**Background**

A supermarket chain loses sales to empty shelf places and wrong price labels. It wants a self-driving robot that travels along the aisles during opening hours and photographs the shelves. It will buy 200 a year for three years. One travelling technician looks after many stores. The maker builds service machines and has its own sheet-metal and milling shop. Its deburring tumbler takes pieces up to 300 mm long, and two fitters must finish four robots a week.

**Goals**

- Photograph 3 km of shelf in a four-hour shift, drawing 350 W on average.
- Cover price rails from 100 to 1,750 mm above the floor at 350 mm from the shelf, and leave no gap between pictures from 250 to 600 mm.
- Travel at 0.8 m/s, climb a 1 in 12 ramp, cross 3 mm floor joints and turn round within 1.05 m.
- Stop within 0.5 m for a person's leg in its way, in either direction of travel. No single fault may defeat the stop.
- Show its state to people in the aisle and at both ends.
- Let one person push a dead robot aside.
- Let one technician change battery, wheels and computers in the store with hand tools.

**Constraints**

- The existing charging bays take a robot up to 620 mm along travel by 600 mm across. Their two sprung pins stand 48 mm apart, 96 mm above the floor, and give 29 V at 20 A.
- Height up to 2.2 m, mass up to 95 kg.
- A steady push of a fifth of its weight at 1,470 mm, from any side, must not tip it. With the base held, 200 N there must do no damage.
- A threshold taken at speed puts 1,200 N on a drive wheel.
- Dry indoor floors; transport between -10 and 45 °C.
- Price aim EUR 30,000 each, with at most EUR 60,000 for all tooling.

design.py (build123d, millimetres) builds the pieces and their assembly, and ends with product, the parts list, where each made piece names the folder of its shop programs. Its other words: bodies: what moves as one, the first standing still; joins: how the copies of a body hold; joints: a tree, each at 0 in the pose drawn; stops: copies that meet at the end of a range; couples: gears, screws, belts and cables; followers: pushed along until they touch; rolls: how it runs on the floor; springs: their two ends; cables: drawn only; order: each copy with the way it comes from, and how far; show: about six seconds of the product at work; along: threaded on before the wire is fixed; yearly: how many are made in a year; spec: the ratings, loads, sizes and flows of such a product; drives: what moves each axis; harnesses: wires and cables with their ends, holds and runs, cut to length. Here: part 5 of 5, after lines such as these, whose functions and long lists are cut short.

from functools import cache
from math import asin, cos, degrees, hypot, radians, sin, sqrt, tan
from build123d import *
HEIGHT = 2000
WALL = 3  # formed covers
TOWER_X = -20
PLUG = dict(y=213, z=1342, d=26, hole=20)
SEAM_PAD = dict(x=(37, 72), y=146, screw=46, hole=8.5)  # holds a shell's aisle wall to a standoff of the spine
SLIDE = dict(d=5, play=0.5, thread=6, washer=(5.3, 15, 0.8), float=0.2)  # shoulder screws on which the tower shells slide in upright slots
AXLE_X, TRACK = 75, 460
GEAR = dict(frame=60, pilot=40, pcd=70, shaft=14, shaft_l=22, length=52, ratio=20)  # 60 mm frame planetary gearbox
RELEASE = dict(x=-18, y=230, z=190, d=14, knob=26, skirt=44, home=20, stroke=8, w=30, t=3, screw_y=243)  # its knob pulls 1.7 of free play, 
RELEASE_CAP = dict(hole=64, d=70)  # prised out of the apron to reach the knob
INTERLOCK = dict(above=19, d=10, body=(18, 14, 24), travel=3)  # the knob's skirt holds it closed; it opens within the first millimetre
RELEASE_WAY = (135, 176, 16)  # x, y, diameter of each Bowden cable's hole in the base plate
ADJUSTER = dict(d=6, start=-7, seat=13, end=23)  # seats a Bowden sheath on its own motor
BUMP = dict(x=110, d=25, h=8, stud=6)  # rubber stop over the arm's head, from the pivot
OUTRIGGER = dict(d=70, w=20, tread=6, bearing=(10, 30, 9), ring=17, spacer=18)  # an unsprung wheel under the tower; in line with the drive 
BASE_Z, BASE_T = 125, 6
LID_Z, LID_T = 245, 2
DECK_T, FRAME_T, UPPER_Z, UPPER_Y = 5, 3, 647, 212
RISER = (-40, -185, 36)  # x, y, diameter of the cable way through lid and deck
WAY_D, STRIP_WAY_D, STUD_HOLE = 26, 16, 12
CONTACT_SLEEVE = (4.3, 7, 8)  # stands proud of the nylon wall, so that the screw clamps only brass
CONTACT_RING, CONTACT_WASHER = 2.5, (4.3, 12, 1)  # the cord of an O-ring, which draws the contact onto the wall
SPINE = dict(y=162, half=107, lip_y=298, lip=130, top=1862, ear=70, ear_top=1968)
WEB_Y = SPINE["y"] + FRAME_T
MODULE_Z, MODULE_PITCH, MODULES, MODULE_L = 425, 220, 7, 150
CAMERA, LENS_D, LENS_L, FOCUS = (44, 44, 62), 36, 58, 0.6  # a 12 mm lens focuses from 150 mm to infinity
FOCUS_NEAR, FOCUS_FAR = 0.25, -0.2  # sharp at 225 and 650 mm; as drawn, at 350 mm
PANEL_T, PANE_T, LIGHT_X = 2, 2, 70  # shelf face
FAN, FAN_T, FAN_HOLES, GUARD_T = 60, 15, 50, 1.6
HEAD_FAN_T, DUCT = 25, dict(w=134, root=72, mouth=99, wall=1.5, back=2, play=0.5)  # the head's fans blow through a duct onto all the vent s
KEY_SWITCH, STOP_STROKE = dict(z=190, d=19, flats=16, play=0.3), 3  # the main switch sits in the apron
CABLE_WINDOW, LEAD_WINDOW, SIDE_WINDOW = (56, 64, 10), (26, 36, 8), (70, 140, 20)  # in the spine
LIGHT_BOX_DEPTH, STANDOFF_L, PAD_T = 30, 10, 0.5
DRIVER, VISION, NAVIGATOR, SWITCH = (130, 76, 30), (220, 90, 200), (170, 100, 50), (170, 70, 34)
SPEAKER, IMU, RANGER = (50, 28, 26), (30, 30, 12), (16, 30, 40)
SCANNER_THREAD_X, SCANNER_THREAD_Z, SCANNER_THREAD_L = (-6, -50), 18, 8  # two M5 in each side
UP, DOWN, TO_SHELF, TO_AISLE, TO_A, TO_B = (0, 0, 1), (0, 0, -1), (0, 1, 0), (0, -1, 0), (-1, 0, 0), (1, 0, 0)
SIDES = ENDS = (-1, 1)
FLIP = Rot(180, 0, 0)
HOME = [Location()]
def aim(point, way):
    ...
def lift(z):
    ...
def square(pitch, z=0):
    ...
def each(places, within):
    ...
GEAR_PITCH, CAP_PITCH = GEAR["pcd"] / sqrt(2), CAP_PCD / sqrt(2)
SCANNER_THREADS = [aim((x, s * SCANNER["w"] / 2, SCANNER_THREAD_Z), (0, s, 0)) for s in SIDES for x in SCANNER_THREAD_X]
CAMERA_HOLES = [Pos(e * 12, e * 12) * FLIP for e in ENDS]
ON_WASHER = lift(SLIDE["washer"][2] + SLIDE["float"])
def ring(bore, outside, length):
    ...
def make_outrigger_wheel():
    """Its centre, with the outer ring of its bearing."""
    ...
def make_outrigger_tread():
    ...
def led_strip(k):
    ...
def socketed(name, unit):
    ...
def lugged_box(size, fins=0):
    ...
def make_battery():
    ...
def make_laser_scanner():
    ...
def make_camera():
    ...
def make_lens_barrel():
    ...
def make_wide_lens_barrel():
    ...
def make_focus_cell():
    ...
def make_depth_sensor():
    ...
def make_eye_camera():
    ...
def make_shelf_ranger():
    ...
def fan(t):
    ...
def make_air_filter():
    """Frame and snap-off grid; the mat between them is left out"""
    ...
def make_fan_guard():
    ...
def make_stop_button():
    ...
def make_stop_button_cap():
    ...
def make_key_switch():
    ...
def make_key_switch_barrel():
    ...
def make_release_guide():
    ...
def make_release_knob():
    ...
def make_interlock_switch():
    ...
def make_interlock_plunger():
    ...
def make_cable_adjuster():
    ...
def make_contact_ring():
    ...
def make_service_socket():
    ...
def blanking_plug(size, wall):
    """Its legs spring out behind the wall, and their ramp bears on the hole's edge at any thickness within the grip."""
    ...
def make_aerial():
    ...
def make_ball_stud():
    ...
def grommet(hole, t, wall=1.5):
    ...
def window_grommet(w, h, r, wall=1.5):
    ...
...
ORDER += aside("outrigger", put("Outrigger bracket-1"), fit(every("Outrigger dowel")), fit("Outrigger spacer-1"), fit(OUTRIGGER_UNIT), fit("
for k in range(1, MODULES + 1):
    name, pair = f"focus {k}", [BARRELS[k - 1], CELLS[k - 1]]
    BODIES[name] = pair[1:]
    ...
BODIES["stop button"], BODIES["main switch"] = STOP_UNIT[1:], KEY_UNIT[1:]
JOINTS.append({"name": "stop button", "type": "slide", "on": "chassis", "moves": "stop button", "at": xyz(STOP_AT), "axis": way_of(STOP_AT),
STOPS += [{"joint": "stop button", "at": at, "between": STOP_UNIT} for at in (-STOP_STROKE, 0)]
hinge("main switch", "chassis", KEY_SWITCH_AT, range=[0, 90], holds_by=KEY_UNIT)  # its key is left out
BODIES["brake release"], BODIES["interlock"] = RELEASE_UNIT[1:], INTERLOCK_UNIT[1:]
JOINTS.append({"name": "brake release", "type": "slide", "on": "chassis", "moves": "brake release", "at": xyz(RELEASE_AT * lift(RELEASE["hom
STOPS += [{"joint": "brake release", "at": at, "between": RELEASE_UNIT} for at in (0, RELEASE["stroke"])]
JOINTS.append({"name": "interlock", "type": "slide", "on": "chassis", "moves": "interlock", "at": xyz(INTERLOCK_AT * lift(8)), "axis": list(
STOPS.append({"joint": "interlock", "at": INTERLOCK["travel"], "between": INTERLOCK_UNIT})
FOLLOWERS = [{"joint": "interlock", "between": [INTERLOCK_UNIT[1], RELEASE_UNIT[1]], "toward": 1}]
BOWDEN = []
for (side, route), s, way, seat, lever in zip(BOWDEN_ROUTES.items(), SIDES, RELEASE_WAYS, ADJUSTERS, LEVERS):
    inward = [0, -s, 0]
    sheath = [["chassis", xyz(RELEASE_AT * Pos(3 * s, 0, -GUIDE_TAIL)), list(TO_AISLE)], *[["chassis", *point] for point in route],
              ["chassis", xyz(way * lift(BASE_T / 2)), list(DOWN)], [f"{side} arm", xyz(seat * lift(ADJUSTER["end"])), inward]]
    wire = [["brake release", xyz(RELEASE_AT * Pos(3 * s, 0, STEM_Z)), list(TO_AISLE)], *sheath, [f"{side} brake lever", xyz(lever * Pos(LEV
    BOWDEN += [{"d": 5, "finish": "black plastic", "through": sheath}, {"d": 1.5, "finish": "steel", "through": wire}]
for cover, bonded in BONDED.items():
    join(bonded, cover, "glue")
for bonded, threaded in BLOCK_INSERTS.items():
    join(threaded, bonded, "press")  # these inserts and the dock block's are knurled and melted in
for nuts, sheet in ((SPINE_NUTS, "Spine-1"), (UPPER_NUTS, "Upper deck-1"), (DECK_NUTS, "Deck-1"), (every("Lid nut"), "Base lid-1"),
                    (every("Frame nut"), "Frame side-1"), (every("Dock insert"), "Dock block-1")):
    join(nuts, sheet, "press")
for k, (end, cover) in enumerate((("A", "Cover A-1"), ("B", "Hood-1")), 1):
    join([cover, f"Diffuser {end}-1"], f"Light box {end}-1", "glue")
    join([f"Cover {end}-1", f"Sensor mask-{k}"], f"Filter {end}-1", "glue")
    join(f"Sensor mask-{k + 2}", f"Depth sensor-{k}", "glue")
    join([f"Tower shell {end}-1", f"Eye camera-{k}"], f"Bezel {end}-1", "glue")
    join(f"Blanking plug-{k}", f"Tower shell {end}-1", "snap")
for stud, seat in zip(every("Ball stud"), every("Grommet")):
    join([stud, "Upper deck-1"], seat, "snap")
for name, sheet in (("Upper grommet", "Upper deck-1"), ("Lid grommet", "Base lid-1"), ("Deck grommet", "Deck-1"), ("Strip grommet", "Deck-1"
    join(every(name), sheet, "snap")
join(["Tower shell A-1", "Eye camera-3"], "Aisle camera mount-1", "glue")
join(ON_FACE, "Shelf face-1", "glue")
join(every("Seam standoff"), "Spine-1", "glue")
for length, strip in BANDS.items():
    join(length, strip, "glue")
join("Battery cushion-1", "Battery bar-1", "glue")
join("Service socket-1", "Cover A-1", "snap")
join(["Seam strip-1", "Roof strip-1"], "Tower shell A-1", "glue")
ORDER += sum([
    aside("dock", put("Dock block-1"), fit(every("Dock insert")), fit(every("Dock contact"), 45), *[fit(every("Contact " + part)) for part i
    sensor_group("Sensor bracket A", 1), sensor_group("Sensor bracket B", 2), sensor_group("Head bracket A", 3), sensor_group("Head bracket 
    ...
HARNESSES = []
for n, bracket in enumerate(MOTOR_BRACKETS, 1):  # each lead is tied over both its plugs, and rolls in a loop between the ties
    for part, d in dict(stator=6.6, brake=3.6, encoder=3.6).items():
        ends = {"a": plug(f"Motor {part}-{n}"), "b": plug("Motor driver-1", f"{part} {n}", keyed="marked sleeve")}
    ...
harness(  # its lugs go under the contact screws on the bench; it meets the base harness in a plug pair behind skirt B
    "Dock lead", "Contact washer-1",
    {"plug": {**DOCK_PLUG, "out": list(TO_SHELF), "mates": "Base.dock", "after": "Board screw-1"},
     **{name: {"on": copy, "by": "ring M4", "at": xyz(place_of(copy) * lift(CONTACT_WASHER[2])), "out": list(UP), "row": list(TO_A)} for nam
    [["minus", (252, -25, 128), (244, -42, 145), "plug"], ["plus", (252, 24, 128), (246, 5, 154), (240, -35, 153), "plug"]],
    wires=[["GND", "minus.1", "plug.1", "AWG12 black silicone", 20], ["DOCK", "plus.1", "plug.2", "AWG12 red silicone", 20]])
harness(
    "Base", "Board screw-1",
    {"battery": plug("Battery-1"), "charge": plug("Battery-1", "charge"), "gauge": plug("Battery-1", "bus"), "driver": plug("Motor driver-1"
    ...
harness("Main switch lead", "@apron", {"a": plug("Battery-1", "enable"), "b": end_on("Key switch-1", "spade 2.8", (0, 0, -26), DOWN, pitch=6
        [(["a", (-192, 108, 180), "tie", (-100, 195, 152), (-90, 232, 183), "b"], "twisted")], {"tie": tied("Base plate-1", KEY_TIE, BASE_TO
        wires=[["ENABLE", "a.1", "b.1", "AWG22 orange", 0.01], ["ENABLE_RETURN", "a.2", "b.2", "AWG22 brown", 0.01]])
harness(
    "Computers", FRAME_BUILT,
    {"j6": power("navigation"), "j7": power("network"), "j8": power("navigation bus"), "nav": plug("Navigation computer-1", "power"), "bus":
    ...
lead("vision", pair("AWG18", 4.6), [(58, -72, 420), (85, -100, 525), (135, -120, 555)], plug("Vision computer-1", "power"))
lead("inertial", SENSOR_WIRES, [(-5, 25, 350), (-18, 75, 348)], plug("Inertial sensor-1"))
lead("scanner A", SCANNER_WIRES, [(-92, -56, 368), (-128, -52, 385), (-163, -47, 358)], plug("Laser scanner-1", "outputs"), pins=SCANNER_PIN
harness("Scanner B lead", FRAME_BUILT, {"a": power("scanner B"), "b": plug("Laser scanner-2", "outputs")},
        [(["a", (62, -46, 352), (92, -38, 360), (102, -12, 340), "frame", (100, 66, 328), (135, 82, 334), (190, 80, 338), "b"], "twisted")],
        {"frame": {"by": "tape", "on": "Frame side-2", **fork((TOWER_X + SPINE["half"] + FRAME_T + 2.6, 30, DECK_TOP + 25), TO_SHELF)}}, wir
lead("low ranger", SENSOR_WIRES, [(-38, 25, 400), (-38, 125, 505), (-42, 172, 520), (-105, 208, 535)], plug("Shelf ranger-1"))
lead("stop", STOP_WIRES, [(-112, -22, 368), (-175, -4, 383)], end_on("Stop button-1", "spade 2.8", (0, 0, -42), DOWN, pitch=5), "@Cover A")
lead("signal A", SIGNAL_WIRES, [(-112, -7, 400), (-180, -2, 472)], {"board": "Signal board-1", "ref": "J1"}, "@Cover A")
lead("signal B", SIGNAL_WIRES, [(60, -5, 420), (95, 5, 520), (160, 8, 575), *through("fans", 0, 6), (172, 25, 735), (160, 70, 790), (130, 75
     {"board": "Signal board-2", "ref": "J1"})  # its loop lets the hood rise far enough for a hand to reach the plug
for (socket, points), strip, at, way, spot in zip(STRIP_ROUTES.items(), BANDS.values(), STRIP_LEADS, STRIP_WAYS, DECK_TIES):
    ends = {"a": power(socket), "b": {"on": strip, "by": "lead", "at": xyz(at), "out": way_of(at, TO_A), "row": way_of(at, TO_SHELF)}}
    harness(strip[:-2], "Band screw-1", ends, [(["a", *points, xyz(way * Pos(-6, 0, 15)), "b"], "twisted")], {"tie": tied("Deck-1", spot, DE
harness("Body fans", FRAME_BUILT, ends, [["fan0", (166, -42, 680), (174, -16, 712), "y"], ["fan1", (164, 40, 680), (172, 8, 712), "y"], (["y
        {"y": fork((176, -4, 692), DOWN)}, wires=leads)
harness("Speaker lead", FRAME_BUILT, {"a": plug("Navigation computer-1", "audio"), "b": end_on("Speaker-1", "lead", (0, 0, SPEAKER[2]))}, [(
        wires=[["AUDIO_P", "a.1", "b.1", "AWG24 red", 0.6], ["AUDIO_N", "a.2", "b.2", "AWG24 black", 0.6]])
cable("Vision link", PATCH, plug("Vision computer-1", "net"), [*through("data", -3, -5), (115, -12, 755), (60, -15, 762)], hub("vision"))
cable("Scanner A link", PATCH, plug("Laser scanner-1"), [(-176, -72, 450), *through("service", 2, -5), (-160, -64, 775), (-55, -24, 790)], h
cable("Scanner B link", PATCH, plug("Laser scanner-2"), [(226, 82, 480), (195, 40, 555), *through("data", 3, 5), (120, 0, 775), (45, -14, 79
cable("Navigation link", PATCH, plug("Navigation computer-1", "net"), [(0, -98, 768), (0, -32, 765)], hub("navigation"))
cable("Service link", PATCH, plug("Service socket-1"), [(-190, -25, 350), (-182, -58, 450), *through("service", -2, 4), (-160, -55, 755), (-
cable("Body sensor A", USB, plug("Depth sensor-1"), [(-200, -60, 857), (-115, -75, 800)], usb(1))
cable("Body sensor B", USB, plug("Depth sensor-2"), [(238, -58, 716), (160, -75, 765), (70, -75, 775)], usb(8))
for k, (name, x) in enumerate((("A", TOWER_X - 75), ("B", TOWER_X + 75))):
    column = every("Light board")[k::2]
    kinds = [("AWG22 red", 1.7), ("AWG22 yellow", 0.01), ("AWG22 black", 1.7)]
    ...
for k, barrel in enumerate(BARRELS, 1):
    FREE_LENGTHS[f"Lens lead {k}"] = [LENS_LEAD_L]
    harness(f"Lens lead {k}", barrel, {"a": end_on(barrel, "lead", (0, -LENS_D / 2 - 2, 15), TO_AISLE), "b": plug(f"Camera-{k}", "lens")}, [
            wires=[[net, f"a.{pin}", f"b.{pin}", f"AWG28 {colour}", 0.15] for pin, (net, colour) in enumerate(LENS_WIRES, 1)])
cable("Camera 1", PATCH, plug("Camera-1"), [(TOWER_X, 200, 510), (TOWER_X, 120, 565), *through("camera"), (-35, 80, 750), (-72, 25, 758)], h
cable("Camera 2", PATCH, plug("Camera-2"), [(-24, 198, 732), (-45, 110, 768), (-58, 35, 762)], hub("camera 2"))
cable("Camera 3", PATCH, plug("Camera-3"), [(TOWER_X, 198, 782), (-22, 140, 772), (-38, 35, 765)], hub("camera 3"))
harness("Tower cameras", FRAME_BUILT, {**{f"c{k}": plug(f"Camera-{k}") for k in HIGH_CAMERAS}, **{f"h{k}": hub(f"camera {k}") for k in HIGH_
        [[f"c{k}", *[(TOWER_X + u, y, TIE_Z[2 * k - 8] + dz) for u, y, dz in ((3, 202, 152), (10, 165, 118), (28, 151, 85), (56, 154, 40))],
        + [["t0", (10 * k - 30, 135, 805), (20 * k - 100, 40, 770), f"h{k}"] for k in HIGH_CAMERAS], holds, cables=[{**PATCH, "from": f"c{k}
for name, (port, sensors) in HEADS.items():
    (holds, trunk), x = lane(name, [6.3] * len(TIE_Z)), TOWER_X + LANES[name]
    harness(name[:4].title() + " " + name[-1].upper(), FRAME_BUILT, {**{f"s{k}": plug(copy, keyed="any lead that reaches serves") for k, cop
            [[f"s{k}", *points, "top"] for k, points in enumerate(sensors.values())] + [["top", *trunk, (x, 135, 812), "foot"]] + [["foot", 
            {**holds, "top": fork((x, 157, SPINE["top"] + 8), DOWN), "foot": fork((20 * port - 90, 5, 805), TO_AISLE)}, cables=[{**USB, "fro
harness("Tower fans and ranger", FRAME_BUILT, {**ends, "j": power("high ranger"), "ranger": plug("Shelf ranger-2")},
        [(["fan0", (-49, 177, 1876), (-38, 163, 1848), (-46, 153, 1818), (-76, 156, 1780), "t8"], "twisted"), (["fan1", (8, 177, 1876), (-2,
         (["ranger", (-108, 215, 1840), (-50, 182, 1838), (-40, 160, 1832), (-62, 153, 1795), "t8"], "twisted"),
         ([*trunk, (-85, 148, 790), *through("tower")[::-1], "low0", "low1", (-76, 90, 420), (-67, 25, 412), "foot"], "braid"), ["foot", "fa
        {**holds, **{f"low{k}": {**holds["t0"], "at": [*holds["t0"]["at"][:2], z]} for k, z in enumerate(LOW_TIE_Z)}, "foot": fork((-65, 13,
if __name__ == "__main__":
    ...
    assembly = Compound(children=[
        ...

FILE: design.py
        *copies("Outrigger bearing", ring(OUTRIGGER["bearing"][0], OUTRIGGER["ring"], OUTRIGGER["bearing"][2])),  # Outrigger bearing
        *copies("Outrigger wheel", make_outrigger_wheel()),  # Outrigger wheel
        *copies("Outrigger tread", make_outrigger_tread()),  # Outrigger tread
        *copies("Battery", socketed("Battery", make_battery())),  # Battery
        *copies("Motor driver", socketed("Motor driver", lugged_box(DRIVER, 12))),  # Motor driver
        *copies("Vision computer", socketed("Vision computer", lugged_box(VISION, 20))),  # Vision computer
        *copies("Navigation computer", socketed("Navigation computer", lugged_box(NAVIGATOR, 15))),  # Navigation computer
        *copies("Network switch", socketed("Network switch", lugged_box(SWITCH))),  # Network switch
        *copies("Speaker", lugged_box(SPEAKER)),  # Speaker
        *copies("Inertial sensor", socketed("Inertial sensor", lugged_box(IMU))),  # Inertial sensor
        *copies("Aerial", make_aerial()),  # Aerial
        *copies("Laser scanner", make_laser_scanner()),  # Laser scanner
        *copies("Depth sensor", socketed("Depth sensor", make_depth_sensor())),  # Depth sensor
        *copies("Eye camera", socketed("Eye camera", make_eye_camera())),  # Eye camera
        *copies("Shelf ranger", socketed("Shelf ranger", make_shelf_ranger())),  # Shelf ranger
        *copies("Camera", socketed("Camera", make_camera())),  # Camera
        *copies("Lens barrel", make_lens_barrel()),  # Lens barrel
        *copies("Focus cell", make_focus_cell()),  # Focus cell
        *copies("Wide lens barrel", make_wide_lens_barrel()),  # Wide lens barrel
        *copies("Wide focus cell", make_focus_cell()),  # Wide focus cell
        *copies("Fan", fan(FAN_T)),  # Fan
        *copies("Head fan", fan(HEAD_FAN_T)),  # Head fan
        *copies("Fan guard", make_fan_guard()),  # Fan guard
        *copies("Air filter", make_air_filter()),  # Air filter
        *copies("LED strip A", led_strip(0)),  # LED strip A
        *copies("Side LED strip", led_strip(1)),  # Side LED strip
        *copies("LED strip B", led_strip(2)),  # LED strip B
        *copies("Stop button", make_stop_button()),  # Stop button
        *copies("Stop button nut", ring(21.8, 29, 6)),  # Stop button nut
        *copies("Stop button cap", make_stop_button_cap()),  # Stop button cap
        *copies("Key switch", make_key_switch()),  # Key switch
        *copies("Key switch barrel", make_key_switch_barrel()),  # Key switch barrel
        *copies("Key switch nut", ring(KEY_SWITCH["d"], 24, 4)),  # Key switch nut
        *copies("Release guide", make_release_guide()),  # Release guide
        *copies("Release knob", make_release_knob()),  # Release knob
        *copies("Release nut", thin_nut(RELEASE["d"], 18, 5)),  # Release nut
        *copies("Release cap", blanking_plug(RELEASE_CAP, PANEL_T)),  # Release cap
        *copies("Interlock switch", make_interlock_switch()),  # Interlock switch
        *copies("Interlock plunger", make_interlock_plunger()),  # Interlock plunger
        *copies("Interlock nut", thin_nut(INTERLOCK["d"], 13, 3)),  # Interlock nut
        *copies("Cable adjuster", make_cable_adjuster()),  # Cable adjuster
        *copies("Adjuster nut", thin_nut(ADJUSTER["d"], 10, 3.2)),  # Adjuster nut
        *copies("Service socket", socketed("Service socket", make_service_socket())),  # Service socket
        *copies("Blanking plug", blanking_plug(PLUG, WALL)),  # Blanking plug
        *copies("Ball stud", make_ball_stud()),  # Ball stud
        *copies("Grommet", grommet(STUD_HOLE, FRAME_T, 3)),  # Grommet
        *copies("Upper grommet", grommet(WAY_D, FRAME_T)),  # Upper grommet
        *copies("Lid grommet", grommet(RISER[2], LID_T)),  # Lid grommet
        *copies("Base grommet", grommet(RELEASE_WAY[2], BASE_T)),  # Base grommet
        *copies("Deck grommet", grommet(RISER[2], DECK_T)),  # Deck grommet
        *copies("Strip grommet", grommet(STRIP_WAY_D, DECK_T)),  # Strip grommet
        *copies("Cable window grommet", window_grommet(*CABLE_WINDOW)),  # Cable window grommet
        *copies("Lead window grommet", window_grommet(*LEAD_WINDOW)),  # Lead window grommet
        *copies("Standoff", make_standoff()),  # Standoff
        *copies("Clinch nut", clinch_nut(6)),  # Clinch nut
        *copies("Deck nut", clinch_nut(5)),  # Deck nut
        *copies("Frame nut", clinch_nut(5)),  # Frame nut
        *copies("Lid nut", clinch_nut(4)),  # Lid nut
        *copies("Upper deck nut", clinch_nut(4)),  # Upper deck nut
        *copies("Spine nut", clinch_nut(4)),  # Spine nut
        *copies("Block insert", insert(5, 8)),  # Block insert
        *copies("Dock insert", insert(5, 8)),  # Dock insert
        *copies("Tower insert", insert(4, 6)),  # Tower insert
        *copies("Gearbox screw", screw("ISO4762 M5x40")),  # Gearbox screw
        *copies("Motor screw", screw("ISO7380 M4x12")),  # Motor screw
        *copies("Motor bracket screw", screw("ISO7380 M4x16")),  # Motor bracket screw
        *copies("Cap screw", screw("ISO7380 M4x10")),  # Cap screw
        *copies("Clevis screw", screw("ISO4762 M8x20")),  # Clevis screw
        *copies("Caster screw", screw("ISO7380 M6x35")),  # Caster screw
        *copies("Strap screw", screw("ISO7380 M6x12")),  # Strap screw
        *copies("Small caster screw", screw("ISO7380 M5x12")),  # Small caster screw
        *copies("Leg screw", screw("ISO4762 M6x16")),  # Leg screw
        *copies("Outrigger screw", screw("ISO4762 M8x16")),  # Outrigger screw
        *copies("Outrigger axle screw", screw("ISO7380 M10x35")),  # Outrigger axle screw
        *copies("Bar screw", screw("ISO7380 M6x16")),  # Bar screw
        *copies("Bar block screw", screw("ISO4762 M6x35")),  # Bar block screw
        *copies("Post screw", screw("ISO4762 M8x20")),  # Post screw
        *copies("Deck screw", screw("ISO4762 M8x70")),  # Deck screw
        *copies("Driver screw", screw("ISO7380 M4x8")),  # Driver screw
        *copies("Release screw", screw("ISO7380 M4x8")),  # Release screw
        *copies("Bridge screw", screw("ISO7380 M4x8")),  # Bridge screw
        *copies("Apron screw", screw("ISO7380 M4x8")),  # Apron screw
        *copies("Dock screw", screw("ISO7380 M5x16")),  # Dock screw
        *copies("Contact sleeve", ring(*CONTACT_SLEEVE)),  # Contact sleeve
        *copies("Contact ring", make_contact_ring()),  # Contact ring
        *copies("Contact washer", ring(*CONTACT_WASHER)),  # Contact washer
        *copies("Contact lock washer", ring(4.3, 9, CONTACT_WASHER[2])),  # Contact lock washer
        *copies("Contact screw", screw("ISO7380 M4x16")),  # Contact screw
        *copies("Skirt screw", screw("ISO7380 M4x20")),  # Skirt screw
        *copies("Band screw", screw("ISO7380 M4x16")),  # Band screw
        *copies("Spine bolt", screw("ISO7380 M6x12")),  # Spine bolt
        *copies("Deck bolt", screw("ISO7380 M6x12")),  # Deck bolt
        *copies("Upper bolt", screw("ISO7380 M6x12")),  # Upper bolt
        *copies("Deck unit screw", screw("ISO7380 M4x8")),  # Deck unit screw
        *copies("Scanner screw", screw("ISO7380 M5x10")),  # Scanner screw
        *copies("Filter screw", screw("ISO7380 M4x8")),  # Filter screw
        *copies("Upper unit screw", screw("ISO7380 M4x10")),  # Upper unit screw
        *copies("Board screw", screw("ISO7380 M3x6")),  # Board screw
        *copies("Fan screw", screw("ISO7380 M3x20")),  # Fan screw
        *copies("Head fan screw", screw("ISO7380 M3x30")),  # Head fan screw
        *copies("Duct screw", screw("ISO7380 M3x6")),  # Duct screw
        *copies("Signal screw", screw("TAPPING 2.9x9.5")),  # Signal screw
        *copies("High cover screw", screw("ISO7380 M5x25")),  # High cover screw
        *copies("Module screw", screw("ISO7380 M4x10")),  # Module screw
        *copies("Camera screw", screw("ISO7380 M3x8")),  # Camera screw
        *copies("Light screw", screw("ISO7380 M3x6")),  # Light screw
        *copies("Sensor screw", screw("ISO7380 M3x8")),  # Sensor screw
        *copies("Ranger screw", screw("ISO7380 M3x8")),  # Ranger screw
        *copies("Head screw", screw("ISO7380 M4x8")),  # Head screw
        *copies("Seam screw", shoulder_screw(WEB_Y - SEAM_PAD["y"])),  # Seam screw
        *copies("Seam washer", ring(*SLIDE["washer"])),  # Seam washer
        *copies("Face screw", screw("ISO7380 M4x12")),  # Face screw
        *copies("Slide screw", shoulder_screw(FRAME_T + PANEL_T)),  # Slide screw
        *copies("Slide washer", ring(*SLIDE["washer"])),  # Slide washer
    ])


def made(folder, material, finish, **more):
    return {"folder": folder, "material": material, "finish": finish, **more}


def bought(name, finish=None, grams=None, **more):
    return {"bought": name, **{k: v for k, v in (("finish", finish), ("grams", grams)) if v}, **more}


def tapped(d, pitch, mouths, depth, male=False):
    return [{"male": male, "d": d, "pitch": pitch, "from": xyz(at), "to": xyz(at * lift(-depth))} for at in mouths]


def shouldered(grip, grams):
    length = grip + ON_WASHER.position.Z
    return bought(f"low-head shoulder screw M4, shoulder {SLIDE['d']}x{length:g}", "blackened steel", grams, threads=tapped(4, 0.7, [lift(-length)], SLIDE["thread"], male=True))


def trailing(angle):
    return {f"swivel {k + 1}": angle for k in range(len(CASTER_UNITS))}


def focused(mm):
    return {f"focus {k + 1}": mm for k in range(MODULES)}


WHITE, BLUE, OPAL, BLACK, POWDER = "#e6e3dc paint", "#4a74cc paint", "#dde6fa plastic", "black plastic", "black paint"
GEARBOX = "two-stage planetary gearbox 20:1, 60 mm frame, 14 mm keyed shaft"
MOTOR = "brushless motor 24 V 100 W 3000 rpm with Hall sensors, 0.25 N m spring brake with hand release, and 1024-line encoder"
SWIVEL_CASTER, SMALL_SWIVEL_CASTER = "swivel caster 75 x 25, 60 kg, double ball race", "swivel caster 60 x 18, 50 kg, double ball race"
GUIDE_WHEEL = "guide wheel 70 x 20, 80 kg, polyurethane tread, with sealed ball bearing 6200-2RS"
LENS = "C-mount lens 12 mm with voice-coil focus motor"
WIDE_LENS = "C-mount lens 8 mm with voice-coil focus motor"
WHEEL_BEARING = "sealed ball bearing 6003-2RS C3, 17x35x10"
PULL = "turn-to-lock pull knob M14 with twin Bowden cables"
PLUNGER_SWITCH = "plunger interlock switch M10, spring return, two NO contacts, 24 V 3 A"
COMPUTER = "navigation computer with Wi-Fi, LTE and terminated CAN 24 V 45 W"
MAIN_SWITCH = "key switch 19 mm, on-off, 24 V 1 A"
STOP = "latching stop switch 22 mm, two NC contacts, 24 V 3 A"

product = {
    "name": "Shelf-scanning robot",
    "yearly": 200,
    "pieces": {
        "Base plate": made("base_plate", "mild steel S235", POWDER),
        "Cover A": made("cover_a", "ABS", WHITE),
        "Side cover": made("side_cover", "ABS", WHITE),
        "Cover B": made("cover_b", "ABS", WHITE),
        "Hood": made("hood", "ABS", WHITE),
        "Tower shell A": made("tower_shell_a", "ABS", WHITE),
        "Tower shell B": made("tower_shell_b", "ABS", WHITE),
        "Skirt A": made("skirt_a", "ABS", BLUE),
        "Side skirt": made("side_skirt", "ABS", BLUE),
        "Skirt B": made("skirt_b", "ABS", BLUE),
        "Diffuser A": made("diffuser_a", "acrylic", OPAL),
        "Diffuser B": made("diffuser_b", "acrylic", OPAL),
        "Light band A": made("light_band_a", "acrylic", OPAL),
        "Side light band": made("side_light_band", "acrylic", OPAL),
        "Light band B": made("light_band_b", "acrylic", OPAL),
        "Bezel A": made("bezel_a", "PA12", "#3a383c plastic"),
        "Bezel B": made("bezel_b", "PA12", "#3a383c plastic"),
        "Dock block": made("dock_block", "PA12", BLACK),
        "Light box A": made("light_box_a", "PA12", "white plastic"),
        "Light box B": made("light_box_b", "PA12", "white plastic"),
        "Aisle camera mount": made("aisle_camera_mount", "PA12", WHITE),
        "Filter A": made("filter_a", "PC", BLACK),  # a grade that passes infrared
        "Filter B": made("filter_b", "PC", BLACK),  # a grade that passes infrared
        "Sensor mask": made("sensor_mask", "foam", "black foam"),
        "Cover block": made("cover_block", "ABS", "white plastic"),
        "Long cover block": made("long_cover_block", "ABS", "white plastic"),
        "Skirt rib A": made("skirt_rib_a", "ABS", BLACK),
        "Side skirt rib": made("side_skirt_rib", "ABS", BLACK),
        "Skirt rib B": made("skirt_rib_b", "ABS", BLACK),
        "Tower block": made("tower_block", "ABS", "white plastic"),
        "Seam pad": made("seam_pad", "ABS", "white plastic"),
        "Seam standoff": made("seam_standoff", "PA6", BLACK),
        "Seam strip": made("seam_strip", "ABS", "white plastic"),
        "Roof strip": made("roof_strip", "ABS", "white plastic"),
        "Fan duct": made("fan_duct", "PA12", BLACK),
        "Swing arm": made("swing_arm", "aluminium 6061-T6", "aluminium"),
        "Shelf swing arm": made("shelf_swing_arm", "aluminium 6061-T6", "aluminium"),
        "Clevis": made("clevis", "aluminium 6061-T6", "aluminium"),
        "Pivot pin": made("pivot_pin", "stainless steel 303", "steel"),
        "Spring guide": made("spring_guide", "stainless steel 303", "steel"),
        "Spring": made("spring", "spring steel", "blackened steel"),
        "Axle": made("axle", "alloy steel 42CrMo4", "blackened steel"),
        "Key sleeve": made("key_sleeve", "stainless steel 303", "steel"),
        "Wheel hub": made("wheel_hub", "aluminium 6061-T6", "aluminium"),
        "Tyre": made("tyre", "rubber NR", "#a9a6a0 rubber"),
        "Inner spacer": made("inner_spacer", "stainless steel 303", "steel"),
        "Bearing cap": made("bearing_cap", "aluminium 5052-H32", "aluminium"),
        "Caster block": made("caster_block", "aluminium 6061-T6", "aluminium"),
        "Caster leg": made("caster_leg", "aluminium 6061-T6", "aluminium"),
        "Outrigger bracket": made("outrigger_bracket", "mild steel S235", POWDER),
        "Outrigger spacer": made("outrigger_spacer", "free-cutting steel 11SMnPb30", "zinc steel"),
        "Battery tray": made("battery_tray", "steel DC01", POWDER),
        "Battery strap": made("battery_strap", "steel DC01", POWDER),
        "Battery bar": made("battery_bar", "steel DC01", POWDER),
        "Bar block": made("bar_block", "aluminium 6061-T6", "aluminium"),

        "Battery cushion": made("battery_cushion", "foam", "black foam"),
        "Release bracket": made("release_bracket", "steel DC01", POWDER),
        "Motor bracket": made("motor_bracket", "steel DC01", POWDER),
        "Shelf motor bracket": made("shelf_motor_bracket", "steel DC01", POWDER),
        "Lead bridge": made("lead_bridge", "aluminium 5052-H32", "aluminium"),
        "Scanner bracket": made("scanner_bracket", "steel DC01", POWDER),
        "Post": made("post", "free-cutting steel 11SMnPb30", "zinc steel"),
        "Gap spacer": made("gap_spacer", "free-cutting steel 11SMnPb30", "blackened steel"),
        "Dock contact": made("dock_contact", "brass C260", "nickel"),
        "Base lid": made("base_lid", "aluminium 5052-H32", POWDER),
        "Deck": made("deck", "aluminium 5052-H32", POWDER),
        "Shelf face": made("shelf_face", "aluminium 5052-H32", POWDER),
        "Apron": made("apron", "aluminium 5052-H32", WHITE),
        "Upper deck": made("upper_deck", "aluminium 5052-H32", "aluminium"),
        "Spine": made("spine", "aluminium 5052-H32", "aluminium"),
        "Sensor bracket A": made("sensor_bracket_a", "aluminium 5052-H32", "aluminium"),
        "Sensor bracket B": made("sensor_bracket_b", "aluminium 5052-H32", "aluminium"),
        "Head bracket A": made("head_bracket_a", "aluminium 5052-H32", "aluminium"),
        "Head bracket B": made("head_bracket_b", "aluminium 5052-H32", "aluminium"),
        "Frame side": made("frame_side", "aluminium 5052-H32", "aluminium"),
        "Tower foot": made("tower_foot", "aluminium 5052-H32", "aluminium"),
        "Camera bracket": made("camera_bracket", "aluminium 6063-T6", "black anodised aluminium"),
        "Light pane": made("light_pane", "acrylic", "clear"),
        "Camera pane": made("camera_pane", "acrylic", "clear"),
        "Wide pane": made("wide_pane", "acrylic", "clear"),
        "Lens baffle": made("lens_baffle", "foam", "black foam"),
        "Wide baffle": made("wide_baffle", "foam", "black foam"),
        "Thermal pad": made("thermal_pad", "silicone", "grey rubber"),  # filled to conduct heat
        "Power board": made("power_board", "FR4", "green plastic"),
        "Signal board": made("signal_board", "FR4", "white plastic"),
        "Light board": made("light_board", "FR4", "white plastic"),
        "Gearbox": bought(GEARBOX, "aluminium", 620, threads=tapped(5, 0.8, square(GEAR_PITCH), 12) + tapped(4, 0.7, each(square(GEAR_PITCH, -GEAR["length"]), [FLIP]), 8)),
        "Gearbox output": bought(GEARBOX, "steel", 240),
        "Gearbox input": bought(GEARBOX, "steel", 40),
        "Motor stator": bought(MOTOR, POWDER, 620),
        "Motor rotor": bought(MOTOR, "steel", 230),
        "Motor brake": bought(MOTOR, "zinc steel", 300),
        "Brake lever": bought(MOTOR, "zinc steel", 20),
        "Motor encoder": bought(MOTOR, BLACK, 50),
        "Bearing inner ring": bought(WHEEL_BEARING, "steel", 14),
        "Bearing outer ring": bought(WHEEL_BEARING, "steel", 25),
        "Key": bought("parallel key DIN 6885 A 5x5x14", "steel", 3),
        "Pivot bush": bought("flanged sintered bronze bush 12x14x12", "bronze", 5),
        "Pin clip": bought("DIN6799 9"),
        "Buffer": bought("rubber buffer ring 18x7.7x6, 70 Shore A", "black rubber", 2, material="rubber"),
        "Bump stop": bought("rubber buffer 25x8 with M6 stud, 70 Shore A", "black rubber", 12, material="rubber", threads=tapped(BUMP["stud"], 1, [FLIP], BASE_T + 4, male=True)),
        "Spring bolt": bought("ISO4017 M8x120"),
        "Rod washer": bought("ISO7089 M8"),
        "Rod nut": bought("ISO7040 M8"),
        "Clevis dowel": bought("ISO2338 5x14"),
        "Outrigger dowel": bought("ISO2338 5x14"),
        "Cover pin": bought("ISO2338 5x14"),
        "Axle washer": bought("ISO7089 M12"),
        "Axle nut": bought("ISO7040 M12"),
        "Caster plate": bought(SWIVEL_CASTER, "zinc steel", 110),
        "Caster fork": bought(SWIVEL_CASTER, "chrome", 130),
        "Caster wheel": bought(SWIVEL_CASTER, BLACK, 65),
        "Caster tread": bought(SWIVEL_CASTER, "#a9a6a0 plastic", 35),
        "Small caster plate": bought(SMALL_SWIVEL_CASTER, "zinc steel", 55),
        "Small caster fork": bought(SMALL_SWIVEL_CASTER, "chrome", 65),
        "Small caster wheel": bought(SMALL_SWIVEL_CASTER, BLACK, 20),
        "Small caster tread": bought(SMALL_SWIVEL_CASTER, "#a9a6a0 plastic", 15),
        "Outrigger bearing": bought(GUIDE_WHEEL, "steel", 10),
        "Outrigger wheel": bought(GUIDE_WHEEL, BLACK, 65),
        "Outrigger tread": bought(GUIDE_WHEEL, "#a9a6a0 plastic", 30),
        "Battery": bought("LiFePO4 battery 25.6 V 60 Ah with handle, BMS protection, thermistor, CAN gauge, on/off input, 30 A charge port and 40 A fuse", "#2458a8 plastic", 14000),
        "Motor driver": bought("two-channel brushless motor driver 24 V 2 x 20 A with two-channel safe torque off, separately fed brake outputs and terminated CAN", "dark grey paint", 450),
        "Vision computer": bought("image computer with GPU, SSD and fan 24 V 110 W", "dark grey paint", 4200),
        "Navigation computer": bought(COMPUTER, "aluminium", 1200),
        "Network switch": bought("12-port PoE Ethernet hub 24 V 45 W", "dark grey paint", 550),
        "Speaker": bought("boxed loudspeaker 8 ohm 3 W", BLACK, 40),
        "Inertial sensor": bought("6-axis inertial sensor 5 V, I2C", "#d86a1c paint", 20),
        "Aerial": bought(COMPUTER, BLACK, 12),  # sold with the computer, and screwed onto its sockets
        "Laser scanner": bought("275 degree planar laser scanner 30 m, Ethernet, two protective fields with two OSSD outputs, 24 V 4 W", BLACK, 670, threads=tapped(5, 0.8, SCANNER_THREADS, SCANNER_THREAD_L)),
        "Depth sensor": bought("time-of-flight depth camera, USB 5 V 2 W", BLACK, 45, threads=tapped(3, 0.5, [Pos(e * 22, 0) * FLIP for e in ENDS], 8)),
        "Eye camera": bought("wide-angle bullet camera 18 mm, USB 5 V 0.5 W", BLACK, 14),
        "Shelf ranger": bought("laser range sensor 5 V 0.5 W, UART", BLACK, 18, threads=tapped(3, 0.5, [aim((-RANGER[0] / 2, s * 9, 22), TO_A) for s in SIDES], 8)),
        "Camera": bought("12 MP 1.1 inch smart camera with processor and lens driver, C mount, PoE 5 W", "dark grey paint", 160, threads=tapped(3, 0.5, CAMERA_HOLES, 7) + tapped(25.4, 0.794, [lift(CAMERA[2])], 6)),
        "Lens barrel": bought(LENS, POWDER, 90, threads=tapped(25.4, 0.794, HOME, 4, male=True)),
        "Focus cell": bought(LENS, "#27324a plastic", 30),
        "Wide lens barrel": bought(WIDE_LENS, POWDER, 90, threads=tapped(25.4, 0.794, HOME, 4, male=True)),
        "Wide focus cell": bought(WIDE_LENS, "#27324a plastic", 30),
        "Fan": bought("fan 60x60x15 12 V 1.5 W", BLACK, 32),  # frame and rotor are one piece
        "Head fan": bought("fan 60x60x25 12 V 4.6 W, 18 l/s, 135 Pa", BLACK, 80),
        "Fan guard": bought("wire finger guard 60 mm", "chrome", 8),
        "Air filter": bought("80 mm fan filter with washable mat and snap-off grid", BLACK, 25),
        "LED strip A": bought("self-adhesive LED strip with leads, white and green, 24 V 4 W, cut for the end A band", "white plastic", 16),
        "Side LED strip": bought("self-adhesive LED strip with leads, white and green, 24 V 2 W, cut for the side band", "white plastic", 8),
        "LED strip B": bought("self-adhesive LED strip with leads, white and green, 24 V 4 W, cut for the end B band", "white plastic", 16),
        "Stop button": bought(STOP, BLACK, 35, threads=tapped(21.8, 1, HOME, 14, male=True)),
        "Stop button nut": bought(STOP, BLACK, 3, threads=tapped(21.8, 1, [FLIP], 6)),
        "Stop button cap": bought(STOP, BLACK, 5),
        "Key switch": bought(MAIN_SWITCH, "chrome", 30, threads=tapped(KEY_SWITCH["d"], 1, HOME, 14, male=True)),
        "Key switch barrel": bought(MAIN_SWITCH, "chrome", 10),
        "Key switch nut": bought(MAIN_SWITCH, "zinc steel", 4, threads=tapped(KEY_SWITCH["d"], 1, [FLIP], 4)),
        "Release guide": bought(PULL, "zinc steel", 70, threads=tapped(RELEASE["d"], 1, HOME, 14, male=True)),
        "Release knob": bought(PULL, BLACK, 15),
        "Release nut": bought(PULL, "zinc steel", 5, threads=tapped(RELEASE["d"], 1, [FLIP], 5)),
        "Release cap": bought("snap-in nylon blanking plug 64 mm, for walls of 0.5 to 3.5 mm", "white plastic", 12),
        "Interlock switch": bought(PLUNGER_SWITCH, BLACK, 20, threads=tapped(INTERLOCK["d"], 0.75, [FLIP], 12, male=True)),
        "Interlock plunger": bought(PLUNGER_SWITCH, "steel", 3),
        "Interlock nut": bought(PLUNGER_SWITCH, "zinc steel", 2, threads=tapped(INTERLOCK["d"], 0.75, [FLIP], 3)),
        "Cable adjuster": bought("barrel adjuster M6 for 5 mm Bowden sheath", "zinc steel", 6, threads=tapped(ADJUSTER["d"], 1, [lift(ADJUSTER["start"]) * FLIP], 17, male=True)),
        "Adjuster nut": bought("ISO4035 M6"),
        "Service socket": bought("snap-in RJ45 panel coupler", "dark grey plastic", 8),
        "Blanking plug": bought("snap-in nylon blanking plug 20 mm, for walls of 1.5 to 4.5 mm", "white plastic", 2),
        "Ball stud": bought("ball stud M5, 6.6 mm ball on a 70 mm shank", "zinc steel", 46, threads=tapped(5, 0.8, HOME, 8, male=True)),
        "Grommet": bought("rubber grommet, 6 mm bore, for a 12 mm hole in 3 mm sheet", "black rubber", 1, material="rubber"),
        "Upper grommet": bought("rubber grommet, 23 mm bore, for a 26 mm hole in 3 mm sheet", "black rubber", 2, material="rubber"),
        "Lid grommet": bought("rubber grommet, 33 mm bore, for a 36 mm hole in 2 mm sheet", "black rubber", 2, material="rubber"),
        "Base grommet": bought("rubber grommet, 13 mm bore, for a 16 mm hole in 6 mm sheet", "black rubber", 1, material="rubber"),
        "Deck grommet": bought("rubber grommet, 33 mm bore, for a 36 mm hole in 5 mm sheet", "black rubber", 2, material="rubber"),
        "Strip grommet": bought("rubber grommet, 13 mm bore, for a 16 mm hole in 5 mm sheet", "black rubber", 1, material="rubber"),
        "Cable window grommet": bought("rubber grommet strip for 3 mm sheet, 225 mm long", "black rubber", 4, material="rubber"),
        "Lead window grommet": bought("rubber grommet strip for 3 mm sheet, 110 mm long", "black rubber", 2, material="rubber"),
        "Standoff": bought("hexagon spacer M3x10, male-female", "brass", 2, threads=tapped(3, 0.5, HOME, 7) + tapped(3, 0.5, [lift(-STANDOFF_L)], 5, male=True)),
        "Clinch nut": bought("CLINCH M6"),
        "Deck nut": bought("CLINCH M5"),
        "Frame nut": bought("CLINCH M5"),
        "Lid nut": bought("CLINCH M4"),
        "Upper deck nut": bought("CLINCH M4"),
        "Spine nut": bought("CLINCH M4"),
        "Block insert": bought("INSERT M5x8"),
        "Dock insert": bought("INSERT M5x8"),
        "Tower insert": bought("INSERT M4x6"),
        "Gearbox screw": bought("ISO4762 M5x40"),
        "Motor screw": bought("ISO7380 M4x12"),
        "Motor bracket screw": bought("ISO7380 M4x16"),
        "Cap screw": bought("ISO7380 M4x10"),
        "Clevis screw": bought("ISO4762 M8x20"),
        "Caster screw": bought("ISO7380 M6x35"),
        "Strap screw": bought("ISO7380 M6x12"),
        "Small caster screw": bought("ISO7380 M5x12"),
        "Leg screw": bought("ISO4762 M6x16"),
        "Outrigger screw": bought("ISO4762 M8x16"),
        "Outrigger axle screw": bought("ISO7380 M10x35"),
        "Bar screw": bought("ISO7380 M6x16"),
        "Bar block screw": bought("ISO4762 M6x35"),
        "Post screw": bought("ISO4762 M8x20"),
        "Deck screw": bought("ISO4762 M8x70"),
        "Driver screw": bought("ISO7380 M4x8"),
        "Release screw": bought("ISO7380 M4x8"),
        "Bridge screw": bought("ISO7380 M4x8"),
        "Apron screw": bought("ISO7380 M4x8", "zinc steel"),
        "Dock screw": bought("ISO7380 M5x16"),
        "Contact sleeve": bought("brass spacer sleeve 4.3x7x8", "brass", 2),
        "Contact ring": bought("ORING 7x2.5"),
        "Contact washer": bought("brass washer ISO 7093 4.3x12x1", "brass", 1),
        "Contact lock washer": bought("conical lock washer DIN 6796 4.3x9x1", "zinc steel", 0.4),
        "Contact screw": bought("ISO7380 M4x16"),
        "Skirt screw": bought("ISO7380 M4x20", "blackened steel"),
        "Band screw": bought("ISO7380 M4x16", "zinc steel"),
        "Spine bolt": bought("ISO7380 M6x12"),
        "Deck bolt": bought("ISO7380 M6x12"),
        "Upper bolt": bought("ISO7380 M6x12"),
        "Deck unit screw": bought("ISO7380 M4x8"),
        "Scanner screw": bought("ISO7380 M5x10"),
        "Filter screw": bought("ISO7380 M4x8"),
        "Upper unit screw": bought("ISO7380 M4x10"),
        "Board screw": bought("ISO7380 M3x6"),
        "Fan screw": bought("ISO7380 M3x20"),
        "Head fan screw": bought("ISO7380 M3x30"),
        "Duct screw": bought("ISO7380 M3x6"),
        "Signal screw": bought("TAPPING 2.9x9.5"),
        "High cover screw": bought("ISO7380 M5x25"),
        "Module screw": bought("ISO7380 M4x10"),
        "Camera screw": bought("ISO7380 M3x8"),
        "Light screw": bought("ISO7380 M3x6"),
        "Sensor screw": bought("ISO7380 M3x8"),
        "Ranger screw": bought("ISO7380 M3x8"),
        "Head screw": bought("ISO7380 M4x8"),
        "Seam screw": shouldered(WEB_Y - SEAM_PAD["y"], 5),
        "Seam washer": bought("nylon washer 5.3x15x0.8", BLACK, 0.2),
        "Face screw": bought("ISO7380 M4x12", "blackened steel"),
        "Slide screw": shouldered(FRAME_T + PANEL_T, 3),
        "Slide washer": bought("nylon washer 5.3x15x0.8", BLACK, 0.2),
    },
    "bodies": BODIES,
    "joins": JOINS,
    "joints": JOINTS,
    "stops": STOPS,
    "couples": COUPLES,
    "followers": FOLLOWERS,
    "drives": DRIVEN,
    "springs": SPRINGS,
    "rolls": {"along": [1, 0, 0], "wheels": ROLLING},  # it also steers, by running the two wheels at different speeds
    "cables": BOWDEN,
    "harnesses": HARNESSES,
    "order": ORDER,
    "show": [
        {"light": True, "seconds": 0.5},
        {"move": {"roll": 300, **focused(FOCUS_NEAR)}, "seconds": 1.2, "steady": True},
        {"move": {"roll": 600, **focused(FOCUS_FAR)}, "seconds": 1.2, "steady": True},
        {"move": {"roll": 900, **focused(0)}, "seconds": 1.2, "steady": True},
        {"move": {"roll": 780, **trailing(180)}, "seconds": 0.8},
        {"move": {"roll": -120}, "seconds": 1.6},
        {"move": {"roll": 0, **trailing(360)}, "seconds": 0.8},
    ],
    "spec": {
        "grams": 80000,
        "size": [603, 580, HEIGHT], "volts": 24, "watts": 350, "run_hours": 4,  # the pack gives 22 to 29 V
        "loads": [  # for strength: peak wheel torque, a threshold taken at 3 g, and a hand against the tower with the base held
            {"joint": "aisle wheel", "newton_metres": 12},
            {"on": "Tyre-1", "newtons": 1200, "way": list(UP), "at": [AXLE_X, -TRACK / 2, 0]},
            {"on": "Spine-1", "newtons": 200, "way": list(TO_SHELF), "at": [TOWER_X, SPINE["y"], 1470]},
        ],
    },
}
